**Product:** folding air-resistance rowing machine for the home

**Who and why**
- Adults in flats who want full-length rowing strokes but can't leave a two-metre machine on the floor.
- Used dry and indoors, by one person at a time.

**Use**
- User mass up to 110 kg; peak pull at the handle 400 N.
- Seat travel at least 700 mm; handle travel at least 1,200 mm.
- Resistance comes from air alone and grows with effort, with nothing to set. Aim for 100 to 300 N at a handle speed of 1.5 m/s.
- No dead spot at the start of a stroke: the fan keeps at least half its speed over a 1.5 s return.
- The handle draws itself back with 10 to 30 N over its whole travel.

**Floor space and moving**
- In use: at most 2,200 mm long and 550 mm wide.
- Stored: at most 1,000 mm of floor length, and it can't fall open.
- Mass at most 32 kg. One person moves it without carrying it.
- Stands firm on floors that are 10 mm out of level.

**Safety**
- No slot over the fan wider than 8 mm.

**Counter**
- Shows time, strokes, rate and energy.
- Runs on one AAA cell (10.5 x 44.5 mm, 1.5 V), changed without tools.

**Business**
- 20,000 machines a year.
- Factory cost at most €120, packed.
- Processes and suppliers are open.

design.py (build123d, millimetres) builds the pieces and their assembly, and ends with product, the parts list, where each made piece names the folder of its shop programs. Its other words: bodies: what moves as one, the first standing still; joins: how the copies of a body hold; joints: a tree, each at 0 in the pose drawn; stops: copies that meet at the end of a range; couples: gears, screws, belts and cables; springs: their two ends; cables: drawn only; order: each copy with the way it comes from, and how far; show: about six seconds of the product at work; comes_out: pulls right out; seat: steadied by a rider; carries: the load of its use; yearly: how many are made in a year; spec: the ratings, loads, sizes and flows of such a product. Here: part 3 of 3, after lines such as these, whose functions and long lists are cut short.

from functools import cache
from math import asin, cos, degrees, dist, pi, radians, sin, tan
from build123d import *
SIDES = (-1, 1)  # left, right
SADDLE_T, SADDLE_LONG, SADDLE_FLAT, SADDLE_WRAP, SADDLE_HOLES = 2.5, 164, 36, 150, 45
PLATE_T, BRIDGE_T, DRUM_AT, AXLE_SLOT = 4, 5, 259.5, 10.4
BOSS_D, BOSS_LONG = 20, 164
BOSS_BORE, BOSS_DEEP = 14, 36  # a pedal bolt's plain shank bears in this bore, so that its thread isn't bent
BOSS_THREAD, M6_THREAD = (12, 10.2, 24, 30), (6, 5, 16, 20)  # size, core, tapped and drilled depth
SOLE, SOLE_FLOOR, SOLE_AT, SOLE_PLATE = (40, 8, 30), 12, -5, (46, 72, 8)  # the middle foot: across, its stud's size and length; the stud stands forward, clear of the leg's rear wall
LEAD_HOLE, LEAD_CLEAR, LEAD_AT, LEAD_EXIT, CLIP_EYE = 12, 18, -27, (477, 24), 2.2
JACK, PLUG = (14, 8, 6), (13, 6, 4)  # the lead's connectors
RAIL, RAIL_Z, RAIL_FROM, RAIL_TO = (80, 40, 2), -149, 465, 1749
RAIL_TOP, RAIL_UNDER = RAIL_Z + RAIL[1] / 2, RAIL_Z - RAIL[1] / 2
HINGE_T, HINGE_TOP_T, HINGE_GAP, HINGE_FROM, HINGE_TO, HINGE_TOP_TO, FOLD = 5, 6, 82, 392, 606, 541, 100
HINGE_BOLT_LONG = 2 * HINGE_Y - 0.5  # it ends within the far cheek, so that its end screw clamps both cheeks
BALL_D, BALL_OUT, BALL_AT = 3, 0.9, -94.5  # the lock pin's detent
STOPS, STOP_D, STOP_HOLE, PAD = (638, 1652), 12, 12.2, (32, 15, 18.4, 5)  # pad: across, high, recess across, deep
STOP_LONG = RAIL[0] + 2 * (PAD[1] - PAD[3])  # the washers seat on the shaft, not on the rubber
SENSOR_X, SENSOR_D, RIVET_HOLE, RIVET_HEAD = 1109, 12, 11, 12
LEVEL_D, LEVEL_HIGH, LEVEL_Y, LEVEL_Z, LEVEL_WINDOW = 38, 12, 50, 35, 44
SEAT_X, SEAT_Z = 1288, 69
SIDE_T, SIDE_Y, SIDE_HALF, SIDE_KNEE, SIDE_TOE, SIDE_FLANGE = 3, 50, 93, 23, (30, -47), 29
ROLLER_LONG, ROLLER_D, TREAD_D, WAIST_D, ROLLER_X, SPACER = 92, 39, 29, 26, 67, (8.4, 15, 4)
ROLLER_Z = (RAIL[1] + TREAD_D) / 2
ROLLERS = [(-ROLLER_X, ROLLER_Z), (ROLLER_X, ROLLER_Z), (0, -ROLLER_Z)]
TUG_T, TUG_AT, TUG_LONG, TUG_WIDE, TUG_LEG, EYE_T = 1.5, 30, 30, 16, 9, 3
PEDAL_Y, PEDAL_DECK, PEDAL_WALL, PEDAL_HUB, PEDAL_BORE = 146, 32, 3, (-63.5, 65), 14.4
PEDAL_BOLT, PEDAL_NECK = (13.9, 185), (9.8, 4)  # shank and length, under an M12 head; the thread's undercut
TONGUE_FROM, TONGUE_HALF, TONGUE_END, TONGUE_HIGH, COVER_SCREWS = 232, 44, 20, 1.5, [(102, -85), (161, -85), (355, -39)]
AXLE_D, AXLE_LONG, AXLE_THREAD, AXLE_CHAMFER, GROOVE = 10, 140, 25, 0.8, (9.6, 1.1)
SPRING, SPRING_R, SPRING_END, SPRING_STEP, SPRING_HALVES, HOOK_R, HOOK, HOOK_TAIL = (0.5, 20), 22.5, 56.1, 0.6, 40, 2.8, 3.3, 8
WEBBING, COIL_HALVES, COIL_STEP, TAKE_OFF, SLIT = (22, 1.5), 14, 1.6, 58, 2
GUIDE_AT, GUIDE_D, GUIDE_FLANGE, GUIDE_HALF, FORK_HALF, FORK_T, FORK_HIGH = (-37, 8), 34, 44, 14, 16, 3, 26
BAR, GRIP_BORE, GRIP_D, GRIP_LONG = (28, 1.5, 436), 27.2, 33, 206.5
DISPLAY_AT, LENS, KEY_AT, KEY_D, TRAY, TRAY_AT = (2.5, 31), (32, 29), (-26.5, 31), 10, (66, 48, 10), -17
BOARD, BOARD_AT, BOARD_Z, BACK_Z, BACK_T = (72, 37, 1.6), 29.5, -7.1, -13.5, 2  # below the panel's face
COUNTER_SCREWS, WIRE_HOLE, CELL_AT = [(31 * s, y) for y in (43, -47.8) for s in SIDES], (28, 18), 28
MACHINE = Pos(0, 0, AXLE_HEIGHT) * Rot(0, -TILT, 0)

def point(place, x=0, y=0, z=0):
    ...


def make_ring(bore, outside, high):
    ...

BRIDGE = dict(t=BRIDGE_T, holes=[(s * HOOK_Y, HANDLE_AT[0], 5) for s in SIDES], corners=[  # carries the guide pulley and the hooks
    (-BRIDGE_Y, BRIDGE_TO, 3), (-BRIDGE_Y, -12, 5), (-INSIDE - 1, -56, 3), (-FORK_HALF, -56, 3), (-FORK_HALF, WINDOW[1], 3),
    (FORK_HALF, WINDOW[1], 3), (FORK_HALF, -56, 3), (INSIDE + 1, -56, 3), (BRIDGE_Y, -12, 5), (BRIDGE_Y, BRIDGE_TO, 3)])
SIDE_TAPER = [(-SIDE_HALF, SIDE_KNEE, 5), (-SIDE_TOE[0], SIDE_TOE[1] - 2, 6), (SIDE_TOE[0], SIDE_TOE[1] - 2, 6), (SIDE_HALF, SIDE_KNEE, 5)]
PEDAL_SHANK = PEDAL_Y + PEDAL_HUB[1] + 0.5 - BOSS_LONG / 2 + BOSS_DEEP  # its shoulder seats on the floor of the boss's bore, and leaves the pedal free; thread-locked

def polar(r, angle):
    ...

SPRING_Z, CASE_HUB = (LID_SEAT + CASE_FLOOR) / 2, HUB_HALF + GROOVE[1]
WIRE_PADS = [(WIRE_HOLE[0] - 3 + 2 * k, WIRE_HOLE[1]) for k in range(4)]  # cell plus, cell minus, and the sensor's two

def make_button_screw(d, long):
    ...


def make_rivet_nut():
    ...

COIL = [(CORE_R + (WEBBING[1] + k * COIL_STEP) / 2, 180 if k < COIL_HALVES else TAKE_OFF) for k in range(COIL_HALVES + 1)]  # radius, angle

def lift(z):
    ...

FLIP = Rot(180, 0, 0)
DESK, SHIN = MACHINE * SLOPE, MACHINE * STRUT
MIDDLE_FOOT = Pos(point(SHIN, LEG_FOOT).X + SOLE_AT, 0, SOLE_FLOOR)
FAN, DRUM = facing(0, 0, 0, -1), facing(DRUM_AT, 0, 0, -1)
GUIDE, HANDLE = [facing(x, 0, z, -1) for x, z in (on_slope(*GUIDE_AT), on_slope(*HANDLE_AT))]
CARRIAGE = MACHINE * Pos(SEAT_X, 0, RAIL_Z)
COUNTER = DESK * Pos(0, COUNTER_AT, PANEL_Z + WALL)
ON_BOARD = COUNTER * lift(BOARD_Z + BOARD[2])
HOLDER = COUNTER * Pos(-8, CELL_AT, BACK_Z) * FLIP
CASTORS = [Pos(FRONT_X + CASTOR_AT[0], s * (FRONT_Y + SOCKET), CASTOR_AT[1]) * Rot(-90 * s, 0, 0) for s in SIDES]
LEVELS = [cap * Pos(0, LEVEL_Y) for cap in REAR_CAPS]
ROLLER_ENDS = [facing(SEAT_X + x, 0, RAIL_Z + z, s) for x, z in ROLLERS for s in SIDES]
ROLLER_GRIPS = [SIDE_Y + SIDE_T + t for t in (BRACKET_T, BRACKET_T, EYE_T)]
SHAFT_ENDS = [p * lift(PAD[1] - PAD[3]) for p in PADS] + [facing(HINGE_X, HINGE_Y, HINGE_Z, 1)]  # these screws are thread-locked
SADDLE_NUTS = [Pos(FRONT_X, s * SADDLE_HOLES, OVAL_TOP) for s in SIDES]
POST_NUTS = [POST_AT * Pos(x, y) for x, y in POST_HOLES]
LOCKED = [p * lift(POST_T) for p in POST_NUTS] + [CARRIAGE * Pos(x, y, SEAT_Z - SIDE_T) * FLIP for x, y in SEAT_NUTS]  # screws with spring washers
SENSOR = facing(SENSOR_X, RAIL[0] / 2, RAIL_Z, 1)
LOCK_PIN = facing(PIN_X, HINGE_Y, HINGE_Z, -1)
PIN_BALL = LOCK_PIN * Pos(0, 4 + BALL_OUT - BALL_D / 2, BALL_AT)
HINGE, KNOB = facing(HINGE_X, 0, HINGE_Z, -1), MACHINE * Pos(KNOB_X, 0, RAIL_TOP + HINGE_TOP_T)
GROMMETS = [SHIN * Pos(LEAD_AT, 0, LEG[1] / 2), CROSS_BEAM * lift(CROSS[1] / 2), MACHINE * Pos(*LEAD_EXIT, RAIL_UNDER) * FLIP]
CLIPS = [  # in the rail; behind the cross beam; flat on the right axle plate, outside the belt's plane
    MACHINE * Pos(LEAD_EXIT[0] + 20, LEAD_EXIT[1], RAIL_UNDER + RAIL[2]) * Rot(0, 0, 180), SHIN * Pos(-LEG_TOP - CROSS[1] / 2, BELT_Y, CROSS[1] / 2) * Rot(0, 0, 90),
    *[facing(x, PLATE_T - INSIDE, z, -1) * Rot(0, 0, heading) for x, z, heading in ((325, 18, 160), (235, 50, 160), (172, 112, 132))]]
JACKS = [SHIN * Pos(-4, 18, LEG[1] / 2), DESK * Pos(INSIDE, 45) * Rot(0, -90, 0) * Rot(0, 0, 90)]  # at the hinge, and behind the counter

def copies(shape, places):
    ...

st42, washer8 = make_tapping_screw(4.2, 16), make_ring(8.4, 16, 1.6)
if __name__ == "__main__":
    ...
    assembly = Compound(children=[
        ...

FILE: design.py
        *copies(make_rivet_nut(), [p * FLIP for p in SADDLE_NUTS + POST_NUTS]),  # Rivet nut
        *copies(washer8, [*LOCKED, *[p * lift(SADDLE_T) for p in SADDLE_NUTS], *[p * lift(y) for p, y in zip(ROLLER_ENDS[::2], ROLLER_GRIPS)]]),  # Washer M8
        *copies(make_ring(8.1, 14.8, 2), [p * lift(1.6) for p in LOCKED]),  # Spring washer M8

        *copies(make_button_screw(8, 20), [*[p * lift(3.6) for p in LOCKED], *[p * lift(SADDLE_T + 1.6) for p in SADDLE_NUTS]]),  # Screw M8
        *copies(make_ring(6.4, 18, 1.6), SHAFT_ENDS),  # Large washer
        *copies(make_button_screw(6, 16), [p * lift(1.6) for p in SHAFT_ENDS]),  # Screw M6
    ])


def named(piece, *numbers):
    return [f"{piece}-{k}" for k in numbers or [1]]


def each(piece, count):
    return named(piece, *range(1, count + 1))


def at(place, x=0, y=0, z=0):
    return [round(v, 3) for v in point(place, x, y, z)]


def way(place, x=0, y=0, z=0):
    return [round(v, 5) for v in (point(place, x, y, z) - point(place)).normalized()]


def put(pieces, direction=None, travel=0, **how):
    step = {"put": [pieces] if isinstance(pieces, str) else pieces, **how}
    return step | {"from": direction, "travel": travel} if direction else step


def group(name, *steps):
    return {"group": name, "steps": list(steps)}


def pair(travel, *pieces, first=1):
    """Each of the pieces goes on from the left, and its twin from the right."""
    return [put(f"{piece}-{first + k}", side, travel) for piece in pieces for k, side in enumerate((LEFT, RIGHT))]


def path(*moves):
    return [[round(v * long, 2) for v in direction] for direction, long in moves]


def locked(first, *sides):
    """Two pairs of screws go in from below, with their washers."""
    return [put(named(piece, first + 2 * k, first + 2 * k + 1), path=path((UNDER, 22), (side, 70))) for piece in ("Washer M8", "Spring washer M8", "Screw M8") for k, side in enumerate(sides)]


def bearings(name, first):
    return [put([f"{name} inner-{first + k}", f"{name} outer-{first + k}"], side, 12) for k, side in enumerate((LEFT, RIGHT))]


def hinge(name, on, place, axis=(0, 1, 0), **more):
    return {"name": name, "type": "hinge", "on": on, "moves": name, "at": at(place), "axis": list(axis), **more}


def slide(name, on, place, axis, travel, **more):
    return {"name": name, "type": "slide", "on": on, "moves": name, "at": at(place), "axis": axis, "range": travel, **more}


def made(material, finish, *pieces, **more):
    return {p: {"folder": p.lower().replace(" ", "_"), "material": material, "finish": finish, **more} for p in pieces}


def bought(name, material, finish, **more):
    return {"bought": name, "material": material, "finish": finish, **more}


def thread(male, d, pitch, start, end, along=(0, 0, 1), through=(0, 0, 0)):
    return {"male": male, "d": d, "pitch": pitch, **{key: list(Vector(through) + Vector(along) * z) for key, z in (("from", start), ("to", end))}}


def both_ends(male, d, pitch, long, deep):
    return [thread(male, d, pitch, s * long / 2, s * (long / 2 - deep)) for s in SIDES]


LEFT, RIGHT, ABOVE, BELOW = [0, -1, 0], [0, 1, 0], [0, 0, 1], [0, 0, -1]
AFT, FORE, OVER, UNDER = way(MACHINE, 1), way(MACHINE, -1), way(MACHINE, z=1), way(MACHINE, z=-1)
FACE, BEHIND = way(DESK, z=1), way(DESK, z=-1)
STEEL, PAINT, ZINC, BLACK, GREY = "mild steel S235", "#3a3d42 paint", "zinc steel", "black plastic", "#7b8088 plastic"
TAPER = Vector(SIDE_TAPER[3][:2]) - Vector(SIDE_TAPER[2][:2])
SEAT_GAP = SIDE_HALF + (PAD[0] / 2 * TAPER.length - SIDE_KNEE * TAPER.X) / TAPER.Y  # from the carriage's middle to a pad's, where they meet
SEAT_RANGE = [round(STOPS[0] + SEAT_GAP - SEAT_X, 1), round(STOPS[1] - SEAT_GAP - SEAT_X, 1)]
PULL = round(sum(r * radians(angle) for r, angle in COIL))  # the strap runs out before the spring is tight
DRUM_TURN, COIL_END = sum(angle for _, angle in COIL), DRUM * Rot(0, 0, TAKE_OFF) * Pos(COIL[-1][0], 0)
CATCH, FINISH = [{"seat": seat, "handle": pull, "guide": round(degrees(2 * pull / GUIDE_D))} for seat, pull in ((SEAT_RANGE[0] + 10, 0), (SEAT_RANGE[1] - 30, 1200))]
KNOB_OUT, PIN_OUT = 14 * 360, 97
ROLLER_NAMES, ENDS = ["front roller", "rear roller", "lower roller"], ["left", "right"]
SEAT_FOLDED = SEAT_RANGE[0] + 48  # as the rail rises, the seat rolls down until its steel-backed nose stands on the hinge
ALONG, BACK, OUT, IN = (1, 0, 0), (-1, 0, 0), (0, 0, 1), (0, 0, -1)
PLUG_ENDS, JACK_ENDS = [[p * Pos(x, 0, JACK[2] / 2) for p in JACKS] for x in (PLUG[0], -JACK[0] / 2)]
RAIL_LEAD = [  # from the reed switch out through the rail's underside; the slack that the fold takes up hangs beside the leg, clear of the hinge
    ("rail", SENSOR * lift(-22), IN), ("rail", MACHINE * Pos(SENSOR_X - 60, 16, RAIL_UNDER + 7), BACK), ("rail", CLIPS[0] * lift(CLIP_EYE), ALONG), ("rail", GROMMETS[2], OUT),
    *[("frame", SHIN * Pos(x, y, z), to) for x, y, z, to in ((40, 44, 8, (1, 0, -1)), (66, 40, -45, (1, 0, -1)), (50, 36, -50, (-1, 0, 1)), (26, 33, 18, (0, -1, 1)))], ("frame", PLUG_ENDS[0], BACK)]
FRAME_LEAD = [  # from socket to socket, through the leg and the cross beam
    ("frame", JACK_ENDS[0], BACK), ("frame", GROMMETS[0] * Pos(0, 8, 8), (0, -1, 0)), ("frame", GROMMETS[0], IN), ("frame", SHIN * Pos(LEAD_AT - 30, 0), BACK), ("frame", GROMMETS[1], OUT),
    ("frame", CLIPS[1] * Pos(-22, 22, 0), OUT), *[("frame", p * lift(CLIP_EYE), ALONG) for p in CLIPS[1:]], ("frame", JACKS[1] * Pos(-20, 0, PLATE_T + CLIP_EYE), ALONG), ("frame", JACK_ENDS[1], ALONG)]
COUNTER_LEAD = [("frame", PLUG_ENDS[1], ALONG), *[("frame", DESK * Pos(x, up, 0), (0, s, 0)) for x, up, s in ((46, 120, 1), (36, 70, -1))]]  # long enough to lift the counter out


def wire(route, finish="black plastic"):
    return {"d": 1, "finish": finish, "through": [[body, at(place), way(place, *to)] for body, place, to in route]}


def core(route, side):
    """One wire of a twin lead."""
    return [(body, place * Pos(0, 0.6 * side), to) for body, place, to in route]


def to_pad(k):
    return [("frame", COUNTER * Pos(WIRE_HOLE[0] - 1.5 + k, WIRE_HOLE[1], BACK_Z - 1), OUT), ("frame", COUNTER * Pos(*WIRE_PADS[k], BOARD_Z), OUT)]


product = {
    "name": "Folding air-resistance rowing machine",
    "yearly": 20000,
    "pieces": {
        **made(STEEL, PAINT, "Loop", "Saddle", "Side beam", "Cross beam", "Leg", "Hinge top", "Hinge cheek", "Hinge floor", "Pulley fork", "Tab"),
        **made(STEEL, PAINT, "Front stabilizer", "Rear stabilizer", "Post", "Post web", "Seat plate", "Cross bracket", "Handlebar"),
        **made(STEEL, PAINT, "Axle plate", threads=[thread(False, 4, 0.7, 0, PLATE_T, through=(x, y, 0)) for x, y in COVER_SCREWS]),
        **made(STEEL, PAINT, "Bridge", threads=[thread(False, 5, 0.8, 0, BRIDGE_T, through=(x, y, 0)) for x, y, _ in BRIDGE["holes"]]),
        **made(STEEL, PAINT, "Foot plate", threads=[thread(False, SOLE[1], 1.25, 0, SOLE_PLATE[2], through=(SOLE_AT, 0, 0))]),
        **made(STEEL, PAINT, "Pedal boss", threads=both_ends(False, 12, 1.75, BOSS_LONG - 2 * BOSS_DEEP, BOSS_THREAD[2])),
        **made(STEEL, "silver paint", "Rail", "Fold sleeve"),
        **made(STEEL, "silver paint", "Knob bush", threads=[thread(False, 12, 1.75, 0, RAIL[1])]),
        **made(STEEL, ZINC, "Stop shaft", threads=both_ends(False, 6, 1, STOP_LONG, M6_THREAD[2])),
        **made(STEEL, ZINC, "Pulley sleeve", "Roller sleeve", "Seat base"),
        **made(STEEL, "blackened steel", "Fan hoop"),
        **made("steel DC01", ZINC, "U bracket"),
        **made("cold-heading steel C10C", ZINC, "Spacer"),
        **made("cold-heading steel C10C", ZINC, "Hinge bolt", threads=[thread(False, 6, 1, -HINGE_BOLT_LONG, M6_THREAD[2] - HINGE_BOLT_LONG)]),
        **made("bolt steel 23MnB4", ZINC, "Pedal bolt", threads=[thread(True, 12, 1.75, -PEDAL_SHANK - PEDAL_NECK[1], -PEDAL_BOLT[1])]),
        **made("steel C45", "blackened steel", "Axle", threads=both_ends(True, AXLE_D, 1, AXLE_LONG, AXLE_THREAD)),
        **made("free-cutting steel 11SMnPb30", "blackened steel", "Fan hub", "Drum hub"),
        **made("spring steel", "blackened steel", "Spiral spring", flexible=True),
        **made("HIPS", GREY, "Left cage", "Right cage", "Left cover", "Right cover"),
        **made("PP", GREY, "Levelling wheel", "Left pedal", "Right pedal"),
        **made("PP", BLACK, "Hub cap", "Left front cap", "Right front cap", "Rear cap", "Transport wheel"),
        **made("PP-GF30", BLACK, "Fan"),
        **made("PA6-GF30", BLACK, "Drum", "Spring case", "Spring lid"),
        **made("PBT-GF30", BLACK, "Belt wheel"),  # it hardly swells in damp air, so the clutch stays tight in it
        **made("acetal (POM)", BLACK, "Guide pulley"),
        **made("acetal (POM)", "white plastic", "Roller"),
        **made("ABS", BLACK, "Panel", "Counter back", "Key"),
        **made("ABS", GREY, "Counter case"),
        **made("PC", "clear", "Lens"),
        **made("rubber NR", "black rubber", "Stop pad", "Levelling pad"),
        **made("foam", "black foam", "Seat", "Grip"),
        **made("FR4", "green", "Board"),
        **{piece: {"bought": name} for piece, name in {
            "Screw M8": "ISO7380 M8x20", "Screw M6": "ISO7380 M6x16", "Panel screw": "ISO7380 M5x8", "Cover screw": "ISO7045 M4x8", "Pulley bolt": "ISO4017 M6x50", "Levelling bolt": "ISO4017 M8x45",
            "Cap screw": "TAPPING 4.2x19", "Cage screw": "TAPPING 4.2x16", "Short screw": "TAPPING 4.2x13", "Counter screw": "TAPPING 2.2x13",
            "Roller nut": "ISO7040 M8", "Pulley nut": "ISO7040 M6", "Tension nut": "ISO4032 M6", "Levelling nut": "ISO4032 M8", "Inner nut": "ISO4035 M10x1",
            "Washer M8": "ISO7089 M8", "Washer M6": "ISO7089 M6", "Pulley washer": "ISO7089 M10", "Knob washer": "ISO7089 M12", "Wheel pin": "ISO2338 5x40",
            "Roller bearing inner": "BEARING 608", "Roller bearing outer": "BEARING 608", "Hub bearing inner": "BEARING 6900", "Hub bearing outer": "BEARING 6900",
            "Pulley bearing inner": "BEARING 6000", "Pulley bearing outer": "BEARING 6000", "Magnet": "MAGNET 18x4", "Cell": "CELL AAA"}.items()},
        "Roller bolt": bought("hexagon bolt DIN 931 M8 x 125, class 8.8", "steel", ZINC, threads=[thread(True, 8, 1.25, -103, -125)]),
        "Large washer": bought("large washer ISO 7093 M6, 6.4 x 18 x 1.6", "steel", ZINC),
        "Outer nut": bought("serrated flange nut M10 x 1, DIN 6923", "steel", ZINC, threads=[thread(False, AXLE_D, 1, 0, 10)]),
        "Weld nut": bought("closed-end hexagon weld nut M8", STEEL, "steel", threads=[thread(False, 8, 1.25, 0, 13)]),
        "Rivet nut": bought("flush clinch insert M8 for thin-walled tube, as set", "steel", ZINC, threads=[thread(False, 8, 1.25, 4, 13)]),
        **{f"{use} eye bolt": bought(f"chain adjuster eye bolt M6 x 36, eye {eye}", "steel", ZINC, threads=[thread(True, 6, 1, 13.5, 42, (0, 1, 0), (0, 0, EYE_T / 2))]) for use, eye in (("Fan", 10), ("Seat", 8))},
        **{f"Spring washer M{d}": bought(f"spring lock washer M{d}, DIN 127 B", "spring steel", ZINC) for d in (6, 8)},
        "Circlip": bought("shaft circlip DIN 471 10 x 1, groove 9.6 x 1.1", "spring steel", "blackened steel", flexible=True),
        "Clutch circlip": bought("shaft circlip DIN 471 30 x 1.5, groove 28.6 x 1.6", "spring steel", "blackened steel", flexible=True),
        "Drive key": bought("parallel key DIN 6885-3 A 8 x 5 x 18", "steel C45", "steel"),
        **{f"Clutch {ring}": bought("one-way sprag clutch bearing CSK30PP, 30 x 62 x 16, 138 Nm", "bearing steel 100Cr6", "steel") for ring in ("inner", "outer")},
        "Belt": bought("ribbed belt 8 PJ 762", "rubber", "black rubber"),
        **{f"Strap {end}": bought(f"polyester webbing 22 x 1.5 x 2140, its {what}", "fabric", "black fabric", flexible=True) for end, what in (("coil", "wound end"), ("loop", "sewn loop"))},  # coil, free run and loop are one strap
        "Pedal strap": bought("hook-and-loop webbing strap 50 x 550", "fabric", "black fabric"),
        "Middle foot": bought("levelling foot 40, M8x30 steel stud, rubber sole", "PA6", BLACK, threads=[thread(True, SOLE[1], 1.25, 0, SOLE[2])]),
        "Knob": bought("star knob 58, M12x30 stud", "PA6", BLACK, grams=85, threads=[thread(True, 12, 1.75, 0, -30)]),
        **{piece: bought("detent pin 8 x 92 with ring, stainless, 30 kN double shear", "stainless steel 304", "stainless steel") for piece in ("Lock pin", "Pin ball", "Pull ring")},
        "Rail plug": bought("tube end plug for tube 80 x 40 x 2", "PP", BLACK),
        "Bar plug": bought("tube end plug for tube dia. 28 x 1.5", "PP", BLACK),
        "Grommet": bought("rubber grommet for a 12 mm hole, 12 x 8, 2 mm panel", "rubber", "black rubber"),
        "Lead clip": bought("self-adhesive cable clamp 13 x 13 for a flat twin lead", "PA6", BLACK),
        **{f"Lead {end}": bought(f"two-pole in-line connector {end}, 2 mm pitch, 2 A", "PA6", BLACK) for end in ("socket", "plug")},
        "Reed sensor": bought("push-in reed switch sensor 12 mm, 0.5 A, with twin lead", "ABS", BLACK),
        "LCD": bought("stroke counter display, 1.5 V, twisted nematic, pinned", "glass", "grey glass"),
        **{f"Switch {part}": bought("mode key switch, momentary, 50 mA, 1.6 N", "PA6", BLACK) for part in ("body", "button")},
        "Cell holder": bought("stick-on clip for one AAA cell with spring contacts and leads, 1.5 V", "ABS", BLACK),
    },
    "bodies": {
        "frame": ["Loop-1"],
        "rail": ["Rail-1", "Knob bush-1", "Fold sleeve-1", "Rail plug-1", "Reed sensor-1", "Lead clip-1", "Grommet-3", "Post-1", "Post web-1", "Rear stabilizer-1", *each("Stop shaft", 2), *each("Stop pad", 4), *each("Rear cap", 2), *named("Cap screw", 3, 4),
                 *named("Rivet nut", 3, 4, 5, 6), *[c for piece in ("Washer M8", "Spring washer M8", "Screw M8", "Large washer", "Screw M6") for c in each(piece, 4)]],
        "seat": ["Seat-1", "Seat base-1", "Magnet-1", *each("Weld nut", 4), *each("Seat plate", 2), *each("Cross bracket", 2), *each("Roller bearing inner", 6), *each("Roller sleeve", 3), *each("Spacer", 6), *each("Roller bolt", 3), *each("Roller nut", 3),
                 *each("Seat eye bolt", 2), *[c for piece in ("U bracket", "Spring washer M6", "Tension nut") for c in named(piece, 3, 4)], *named("Washer M8", 11, 12, 13),
                 *[c for piece in ("Washer M8", "Spring washer M8", "Screw M8") for c in named(piece, 5, 6, 7, 8)]],
        **{name: [f"Roller-{k + 1}", *named("Roller bearing outer", 2 * k + 1, 2 * k + 2)] for k, name in enumerate(ROLLER_NAMES)},
        "handle": ["Handlebar-1", "Strap loop-1", *each("Grip", 2), *each("Bar plug", 2)],
        "guide": ["Guide pulley-1", *each("Pulley bearing outer", 2)],
        "drum": ["Drum-1", "Drum hub-1", "Strap coil-1", "Drive key-1", "Clutch inner-1", "Clutch circlip-1", *named("Hub bearing outer", 3, 4)],
        "belt wheel": ["Belt wheel-1", "Clutch outer-1"],
        "fan": ["Fan-1", "Fan hub-1", "Fan hoop-1", *each("Hub bearing outer", 2)],
        "knob": ["Knob-1", "Knob washer-1"],
        "pin": ["Lock pin-1", "Pull ring-1"],
        "ball": ["Pin ball-1"],
        "key": ["Key-1", "Switch button-1"],
        "middle foot": ["Middle foot-1"],
        **{f"{end} pedal": [f"{end.title()} pedal-1", f"Pedal strap-{k}"] for k, end in enumerate(ENDS, 1)},
        **{f"{end} wheel": [f"Transport wheel-{k}"] for k, end in enumerate(ENDS, 1)},
        **{f"{end} leveller": [f"Levelling wheel-{k}", f"Levelling nut-{k}"] for k, end in enumerate(ENDS, 1)},
        **{f"{end} foot": [f"Levelling bolt-{k}", f"Levelling pad-{k}"] for k, end in enumerate(ENDS, 1)},
    },
    "joins": [
        *[[a, b, "weld"] for a, others in {  # MIG; the seat's nuts are projection welded
            "Loop-1": ["Saddle-1", "Bridge-1", *each("Axle plate", 2), *each("Side beam", 2), *each("Tab", 5)], "Axle plate-1": ["Side beam-1", "Cross beam-1"], "Axle plate-2": ["Side beam-2", "Cross beam-1"],
            "Leg-1": ["Cross beam-1", "Foot plate-1", "Hinge top-1", *each("Pedal boss", 2)], "Hinge top-1": each("Hinge cheek", 2), "Hinge floor-1": each("Hinge cheek", 2), "Pedal boss-1": each("Hinge cheek", 2),
            "Bridge-1": ["Pulley fork-1", *each("Axle plate", 2)], "Rail-1": ["Knob bush-1", "Fold sleeve-1"], "Post-1": ["Post web-1", "Rear stabilizer-1"], "Post web-1": ["Rear stabilizer-1"], "Seat base-1": each("Weld nut", 4)}.items() for b in others],
        ["Spring case-1", "Spring lid-1", "weld"],  # spin welded: a collet turns the lid by its hole, and the case's recess guides it
        *[[f"Rivet nut-{k}", "Front stabilizer-1" if k < 3 else "Rail-1", "crimp"] for k in range(1, 7)],  # set with a rivet tool; the fold behind the wall is left out
        *[[a, b, "press"] for a, others in {
            "Rail-1": ["Rail plug-1"], "Handlebar-1": [*each("Grip", 2), *each("Bar plug", 2)],
            **{f"Roller-{k}": named("Roller bearing outer", 2 * k - 1, 2 * k) for k in (1, 2, 3)}, "Guide pulley-1": each("Pulley bearing outer", 2), "Fan hub-1": each("Hub bearing outer", 2),
            "Drum hub-1": named("Hub bearing outer", 3, 4), "Belt wheel-1": ["Clutch outer-1"], "Left front cap-1": ["Wheel pin-1"], "Right front cap-1": ["Wheel pin-2"],
            **{f"Lead socket-{k}": named("Lead plug", k) for k in (1, 2)}}.items() for b in others],
        *[[a, b, "overmould"] for a, b in (("Fan-1", "Fan hub-1"), ("Fan-1", "Fan hoop-1"), ("Drum-1", "Drum hub-1"), ("Seat-1", "Seat base-1"), *[(f"Levelling {a}-{k}", f"Levelling {b}-{k}") for a, b in (("pad", "bolt"), ("wheel", "nut")) for k in (1, 2)])],
        ["Hub cap-1", "Left cage-1", "snap"], ["Hub cap-2", "Right cage-1", "snap"], ["Counter back-1", "Panel-1", "snap"], ["Reed sensor-1", "Rail-1", "snap"],
        ["Magnet-1", "Seat plate-2", "glue"], ["Lens-1", "Counter case-1", "glue"], ["Cell holder-1", "Counter back-1", "glue"], ["Cell-1", "Cell holder-1", "snap"],
        *[[clip, on, "glue"] for clip, on in zip(each("Lead clip", 5), ("Rail-1", "Cross beam-1", *["Axle plate-2"] * 3))], ["Lead socket-1", "Leg-1", "glue"], ["Lead socket-2", "Loop-1", "glue"],  # by adhesive tape
        ["LCD-1", "Board-1", "solder"], ["Switch body-1", "Board-1", "solder"], ["Strap loop-1", "Handlebar-1", "tie"],  # the loop is sewn tight round the bar
    ],

    "joints": [
        slide("handle", "frame", HANDLE, way(MACHINE, 1, 0, 0.07), [0, PULL], comes_out=True),  # no guide, and it stays on its strap, whose end stops it
        hinge("guide", "frame", GUIDE),
        hinge("drum", "frame", DRUM, LEFT),
        hinge("belt wheel", "drum", DRUM, LEFT, holds_by=["Clutch outer-1", "Clutch inner-1"]),  # the sprags lock on the pull and overrun on the return
        hinge("fan", "frame", FAN, LEFT),
        hinge("rail", "frame", HINGE, LEFT, range=[0, FOLD], after={"knob": KNOB_OUT, "pin": PIN_OUT, "seat": SEAT_FOLDED}),  # folded, it is locked by the pin through the fold sleeve
        {"name": "knob", "type": "screw", "on": "rail", "moves": "knob", "at": at(KNOB), "axis": OVER, "pitch": 1.75, "range": [0, KNOB_OUT], "comes_out": True},  # taken right out before the rail is folded
        slide("pin", "frame", LOCK_PIN, LEFT, [0, PIN_OUT], comes_out=True, after={"ball": -BALL_OUT}, holds_by=["Pin ball-1", "Hinge cheek-2"]),
        slide("ball", "pin", PIN_BALL, way(LOCK_PIN, y=1), [-BALL_OUT, 0]),
        slide("seat", "rail", CARRIAGE, AFT, SEAT_RANGE, holds_by="hand"),  # the legs move it; left alone, it rolls down to the front stop
        *[hinge(name, "seat", place) for name, place in zip(ROLLER_NAMES, ROLLER_ENDS[::2])],
        slide("key", "frame", ON_BOARD * Pos(KEY_AT), BEHIND, [0, 0.25]),
        {"name": "middle foot", "type": "screw", "on": "frame", "moves": "middle foot", "at": at(MIDDLE_FOOT), "axis": BELOW, "pitch": 1.25, "range": [0, 24 * 360], "comes_out": True},
        *[hinge(f"{end} pedal", "frame", SHIN * Pos(0, s * PEDAL_Y), LEFT, range=[0, 115], holds_by="hand") for end, s in zip(ENDS, SIDES)],
        *[hinge(f"{end} wheel", "frame", place) for end, place in zip(ENDS, CASTORS)],
        *[hinge(f"{end} leveller", "rail", place * lift(LEVEL_Z), ABOVE, range=[0, 16 * 360]) for end, place in zip(ENDS, LEVELS)],
        *[slide(f"{end} foot", "rail", place, ABOVE, [-20, 0], comes_out=True) for end, place in zip(ENDS, LEVELS)],
    ],
    "stops": [
        {"joint": "handle", "at": 0, "between": ["Grip-1", "Panel-1"]},
        {"joint": "rail", "at": 0, "between": ["Rail-1", "Hinge top-1"]}, {"joint": "rail", "at": FOLD, "between": ["Rail-1", "Hinge floor-1"]},
        {"joint": "seat", "at": SEAT_RANGE[0], "between": ["Seat plate-1", "Stop pad-1"]}, {"joint": "seat", "at": SEAT_RANGE[1], "between": ["Seat plate-1", "Stop pad-3"]},
        {"joint": "left pedal", "at": 0, "between": ["Left pedal-1", "Pedal bolt-3"]}, {"joint": "right pedal", "at": 0, "between": ["Right pedal-1", "Pedal bolt-4"]},
    ],
    "couples": [
        {"follows": "drum", "drive": "handle", "ratio": round(DRUM_TURN / PULL, 3), "cable": True},  # the mean; the coil shrinks as it pays out
        {"follows": "fan", "drive": "drum", "between": ["Fan hub-1", "Belt wheel-1"], "belt": "Belt-1"},  # on the pull only; on the return the fan coasts on
        *[{"follows": name, "drive": "seat", "ratio": round(-degrees(2 / TREAD_D) * z / ROLLER_Z, 3), "between": [f"Roller-{k}", "Rail-1"], "friction": True} for k, (name, (_, z)) in enumerate(zip(ROLLER_NAMES, ROLLERS), 1)],
        *[{"follows": f"{end} foot", "drive": f"{end} leveller", "ratio": -1.25 / 360, "between": [f"Levelling bolt-{k}", f"Levelling nut-{k}"]} for k, end in enumerate(ENDS, 1)],
    ],
    "springs": [{"copy": "Spiral spring-1", "from": ["frame", at(DRUM, SPRING_END + 2 * HOOK_R, HOOK_TAIL, SPRING_Z)], "to": ["drum", at(DRUM, SPRING_R - HOOK_R - HOOK, HOOK_R, SPRING_Z)]}],
    "cables": [
        {"d": 4, "finish": "black fabric", "through": [
            ["drum", at(COIL_END), way(COIL_END, y=1)], ["frame", at(COIL_END, y=10), way(COIL_END, y=1)], ["frame", at(GUIDE, *polar(GUIDE_D / 2 + 1, TAKE_OFF + 180)), way(COIL_END, y=1)],
            ["frame", at(GUIDE, *polar(GUIDE_D / 2 + 1, 170)), way(GUIDE, *polar(1, 80))], ["frame", at(GUIDE, *polar(GUIDE_D / 2 + 1, 105)), way(GUIDE, *polar(1, 15))], ["handle", at(HANDLE, -BAR[0] / 2 - 1), AFT]]},
        *[wire([("frame", HOLDER * Pos(26, y, 3), ALONG), *to_pad(k)], finish) for k, (finish, y) in enumerate((("red plastic", 2.5), ("black plastic", -2.5)))],
        *[wire(route) for k, s in enumerate(SIDES, 2) for route in (core(RAIL_LEAD, s), core(FRAME_LEAD, s), core(COUNTER_LEAD, s) + to_pad(k))],
    ],
    "order": [
        group("leg", put("Leg-1"), put(each("Pedal boss", 2), LEFT, 120), put("Foot plate-1", BELOW, 20), put("Cross beam-1", way(SHIN, -1), 30), put("Hinge top-1", AFT, 60), *pair(50, "Hinge cheek"), put("Hinge floor-1", UNDER, 20)),
        group("bridge", put("Bridge-1"), put("Pulley fork-1", BEHIND, 20)),
        group("guide", put("Guide pulley-1"), *bearings("Pulley bearing", 1), put("Pulley sleeve-1", LEFT, 35), *pair(5, "Pulley washer"), put("Pulley bolt-1", LEFT, 55), put("Washer M6-1", RIGHT, 15), put("Pulley nut-1", RIGHT, 15)),
        group("frame", put("Loop-1"), put("Saddle-1", way(DESK, 0, 0.4, -1), 60), put("Tab-1", RIGHT, 20), put("Tab-2", LEFT, 20), put("Tab-3", RIGHT, 20), put("Tab-4", LEFT, 20), put("Tab-5", FACE, 30),
              put("Axle plate-1", RIGHT, 20), put("Axle plate-2", LEFT, 20), put("@bridge", FACE, 60), put("@leg", AFT, 80), *pair(30, "Side beam"),
              put("Middle foot-1", BELOW, 40), put("Grommet-1", way(GROMMETS[0], z=1), 8), put("Grommet-2", way(GROMMETS[1], z=1), 8), put("Lead clip-2", way(CLIPS[1], z=1), 8), put(named("Lead clip", 3, 4, 5), LEFT, 8),
              put("Lead socket-1", way(MACHINE, 1, 0, -0.2), 200), put("Lead socket-2", way(JACKS[1], z=1), 8),
              put("@guide", BEHIND, 50), put("Panel-1", FACE, 40), put(each("Panel screw", 2), FACE, 40), put("Short screw-1", BEHIND, 15)),
        group("freewheel", put("Belt wheel-1"), put(["Clutch inner-1", "Clutch outer-1"], LEFT, 20)),
        group("cassette", put("Spring case-1"), put("Spiral spring-1", RIGHT, 25), put("Spring lid-1", RIGHT, 5)),  # the spring is pushed in out of a keeper ring, and shut in for good
        group("drum", put("Drum hub-1"), put("Drum-1", LEFT, 70), put("Strap coil-1", in_place="wound"), *bearings("Hub bearing", 3), put("Drive key-1", way(DRUM, 1), 8), put("@freewheel", RIGHT, 25), put("Clutch circlip-1", RIGHT, 8),
              put("Axle-2", LEFT, 120), *pair(35, "Circlip", first=3), put("@cassette", LEFT, 60), *pair(35, "Inner nut", first=3)),
        put("Fan hub-1"), put("Fan-1", LEFT, 70), put("Fan hoop-1", LEFT, 60), *bearings("Hub bearing", 1), put("Axle-1", LEFT, 120), put("Belt-1", RIGHT, 55),
        *pair(35, "Circlip", "Inner nut", "Fan eye bolt", "Outer nut"), *[put(each(piece, 2), FORE, 30) for piece in ("U bracket", "Spring washer M6", "Tension nut")],
        put("Left cage-1", LEFT, 80), put("Right cage-1", RIGHT, 80), put(named("Cage screw", 5, 6, 7), RIGHT, 55),
        put("@frame", path=path((AFT, 45), (way(MACHINE, 1, 0, -0.2), 420))),  # fan and cage stay in their nest until the frame, slid over them, holds both
        put(named("Cage screw", 1, 2), LEFT, 20), put(named("Cage screw", 3, 4), RIGHT, 20),
        put("@drum", UNDER, 160), *pair(20, "Outer nut", first=3), *pair(10, "Hub cap"),  # the slack belt is looped over the belt wheel before the drum goes up into its slots
        group("handle", put("Handlebar-1"), put("Strap loop-1", LEFT, 240), *pair(210, "Grip"), *pair(15, "Bar plug")), put("@handle", AFT, 40),
        put(named("Short screw", 2, 3), LEFT, 15),  # first the spring case is turned six turns against the strap
        put("Left cover-1", LEFT, 90), put("Right cover-1", RIGHT, 90), put(named("Cover screw", 1, 2, 3), LEFT, 35), put(named("Cover screw", 4, 5, 6), RIGHT, 35),
        group("board", put("Board-1"), put(["Switch body-1", "Switch button-1"], FACE, 10), put("LCD-1", FACE, 10)),
        group("counter", put("Counter case-1"), put("Lens-1", FACE, 10), put("Key-1", BEHIND, 20), put("@board", BEHIND, 20), put("Counter back-1", BEHIND, 15), put(each("Counter screw", 4), BEHIND, 15), put("Cell holder-1", BEHIND, 10), put("Cell-1", BEHIND, 15)),
        put("Lead plug-2", path=path((way(JACKS[1], 1), 10), (way(JACKS[1], z=1), 22), (FACE, 70))), put("@counter", FACE, 35),
        *[group(f"{end} front cap", put(f"{end.title()} front cap-1"), put(f"Transport wheel-{k}", BELOW, 55), put(f"Wheel pin-{k}", inward, 72)) for k, (end, inward) in enumerate(zip(ENDS, (RIGHT, LEFT)), 1)],
        group("front foot", put("Front stabilizer-1"), put(each("Rivet nut", 2), ABOVE, 15), put("@left front cap", LEFT, 35), put("@right front cap", RIGHT, 35), put(each("Cap screw", 2), BELOW, 30)),
        put("@front foot", [-1, 0, 0], 90), put(named("Washer M8", 9, 10), ABOVE, 5), put(named("Screw M8", 9, 10), ABOVE, 22),
        *pair(60, "Pedal bolt", first=3), *[step for k, (end, side) in enumerate(zip(ENDS, (LEFT, RIGHT)), 1) for step in (put(f"{end.title()} pedal-1", way(SHIN, z=1), 30), put(f"Pedal strap-{k}", in_place="threaded"), put(f"Pedal bolt-{k}", side, 190))],
        group("cushion", put("Seat base-1"), put(each("Weld nut", 4), OVER, 10), put("Seat-1", OVER, 20)),
        *[group(name, put(f"Roller-{k + 1}"), put(f"Roller sleeve-{k + 1}", LEFT, 90), *bearings("Roller bearing", 2 * k + 1)) for k, name in enumerate(ROLLER_NAMES)],
        group("carriage", put("Seat plate-2"), put("Magnet-1", LEFT, 10), put(named("Spacer", 2, 4, 6), LEFT, 10), *[put(f"@{name}", LEFT, 10) for name in ROLLER_NAMES], put(named("Spacer", 1, 3, 5), LEFT, 10), put("Seat plate-1", LEFT, 10),
              put("Cross bracket-1", FORE, 50), put("Cross bracket-2", AFT, 50), *pair(15, "Seat eye bolt"), put(each("Roller bolt", 3), RIGHT, 130), put(named("Washer M8", 11, 12, 13), LEFT, 15), put(each("Roller nut", 3), LEFT, 15),
              *[put(f"U bracket-{k}", path=path((OVER, 24), (side, 20))) for k, side in ((3, LEFT), (4, RIGHT))], *[put(named(piece, 3, 4), OVER, 12) for piece in ("Spring washer M6", "Tension nut")],
              put("@cushion", OVER, 20), *locked(5, LEFT, RIGHT)),
        *[group(f"{end} leveller", put(f"Levelling nut-{k}"), put(f"Levelling wheel-{k}", ABOVE, 15)) for k, end in enumerate(ENDS, 1)],
        *[group(f"{end} foot", put(f"Levelling bolt-{k}"), put(f"Levelling pad-{k}", BELOW, 20)) for k, end in enumerate(ENDS, 1)],
        group("rear foot", put("Post-1"), put("Post web-1", UNDER, 150), put("Rear stabilizer-1", BELOW, 20), *pair(60, "Rear cap"), put(named("Cap screw", 3, 4), BELOW, 30),
              put("@left leveller", LEFT, 45), put("@right leveller", RIGHT, 45), put("@left foot", BELOW, 62), put("@right foot", BELOW, 62)),
        group("rail", put("Rail-1"), put("Knob bush-1", OVER, 45), put("Fold sleeve-1", UNDER, 15), put(named("Rivet nut", 3, 4, 5, 6), UNDER, 15), put("Reed sensor-1", RIGHT, 25), put("Lead clip-1", path=path((OVER, 3), (FORE, 45))), put("Grommet-3", UNDER, 8), put("@carriage", AFT, 640), put(each("Stop shaft", 2), LEFT, 95),
              *pair(25, "Stop pad", "Large washer", "Screw M6"), *pair(25, "Stop pad", "Large washer", "Screw M6", first=3), put("Rail plug-1", AFT, 20),
              put("@rear foot", UNDER, 20), *locked(1, FORE, AFT)),
        put("Lead plug-1", path=path((way(JACKS[0], 1), 10), (way(MACHINE, 1, 0, -0.2), 200))), put("@rail", OVER, 140, turn={"at": at(HINGE), "axis": LEFT, "angle": 90}), put("Hinge bolt-1", LEFT, 95), put("Large washer-5", RIGHT, 5), put("Screw M6-5", RIGHT, 18), put("Knob washer-1", OVER, 5), put("Knob-1", OVER, 35), put(["Lock pin-1", "Pin ball-1", "Pull ring-1"], LEFT, 105),
    ],
    "show": [{"move": move, "seconds": seconds} for move, seconds in ((CATCH, 1), (FINISH, 1.2), (CATCH, 1.5), (FINISH, 1.2), (CATCH | {"seat": 0}, 1.2))],
    "carries": [{"on": ["Seat-1"], "newtons": 1080}],
    "seat": "Seat-1",
    "spec": {"size": [1980, 470, 580], "volts": 1.5, "loads": [
        *[{"on": f"{end.title()} pedal-1", "newtons": 400, "way": way(SHIN, z=-1), "at": at(SHIN, 30, s * PEDAL_Y, PEDAL_DECK)} for end, s in zip(ENDS, SIDES)],
        {"on": "Guide pulley-1", "newtons": 910, "way": way(GUIDE, *polar(1, -14))}]},  # both runs of the strap, at a pull of 480 N
}
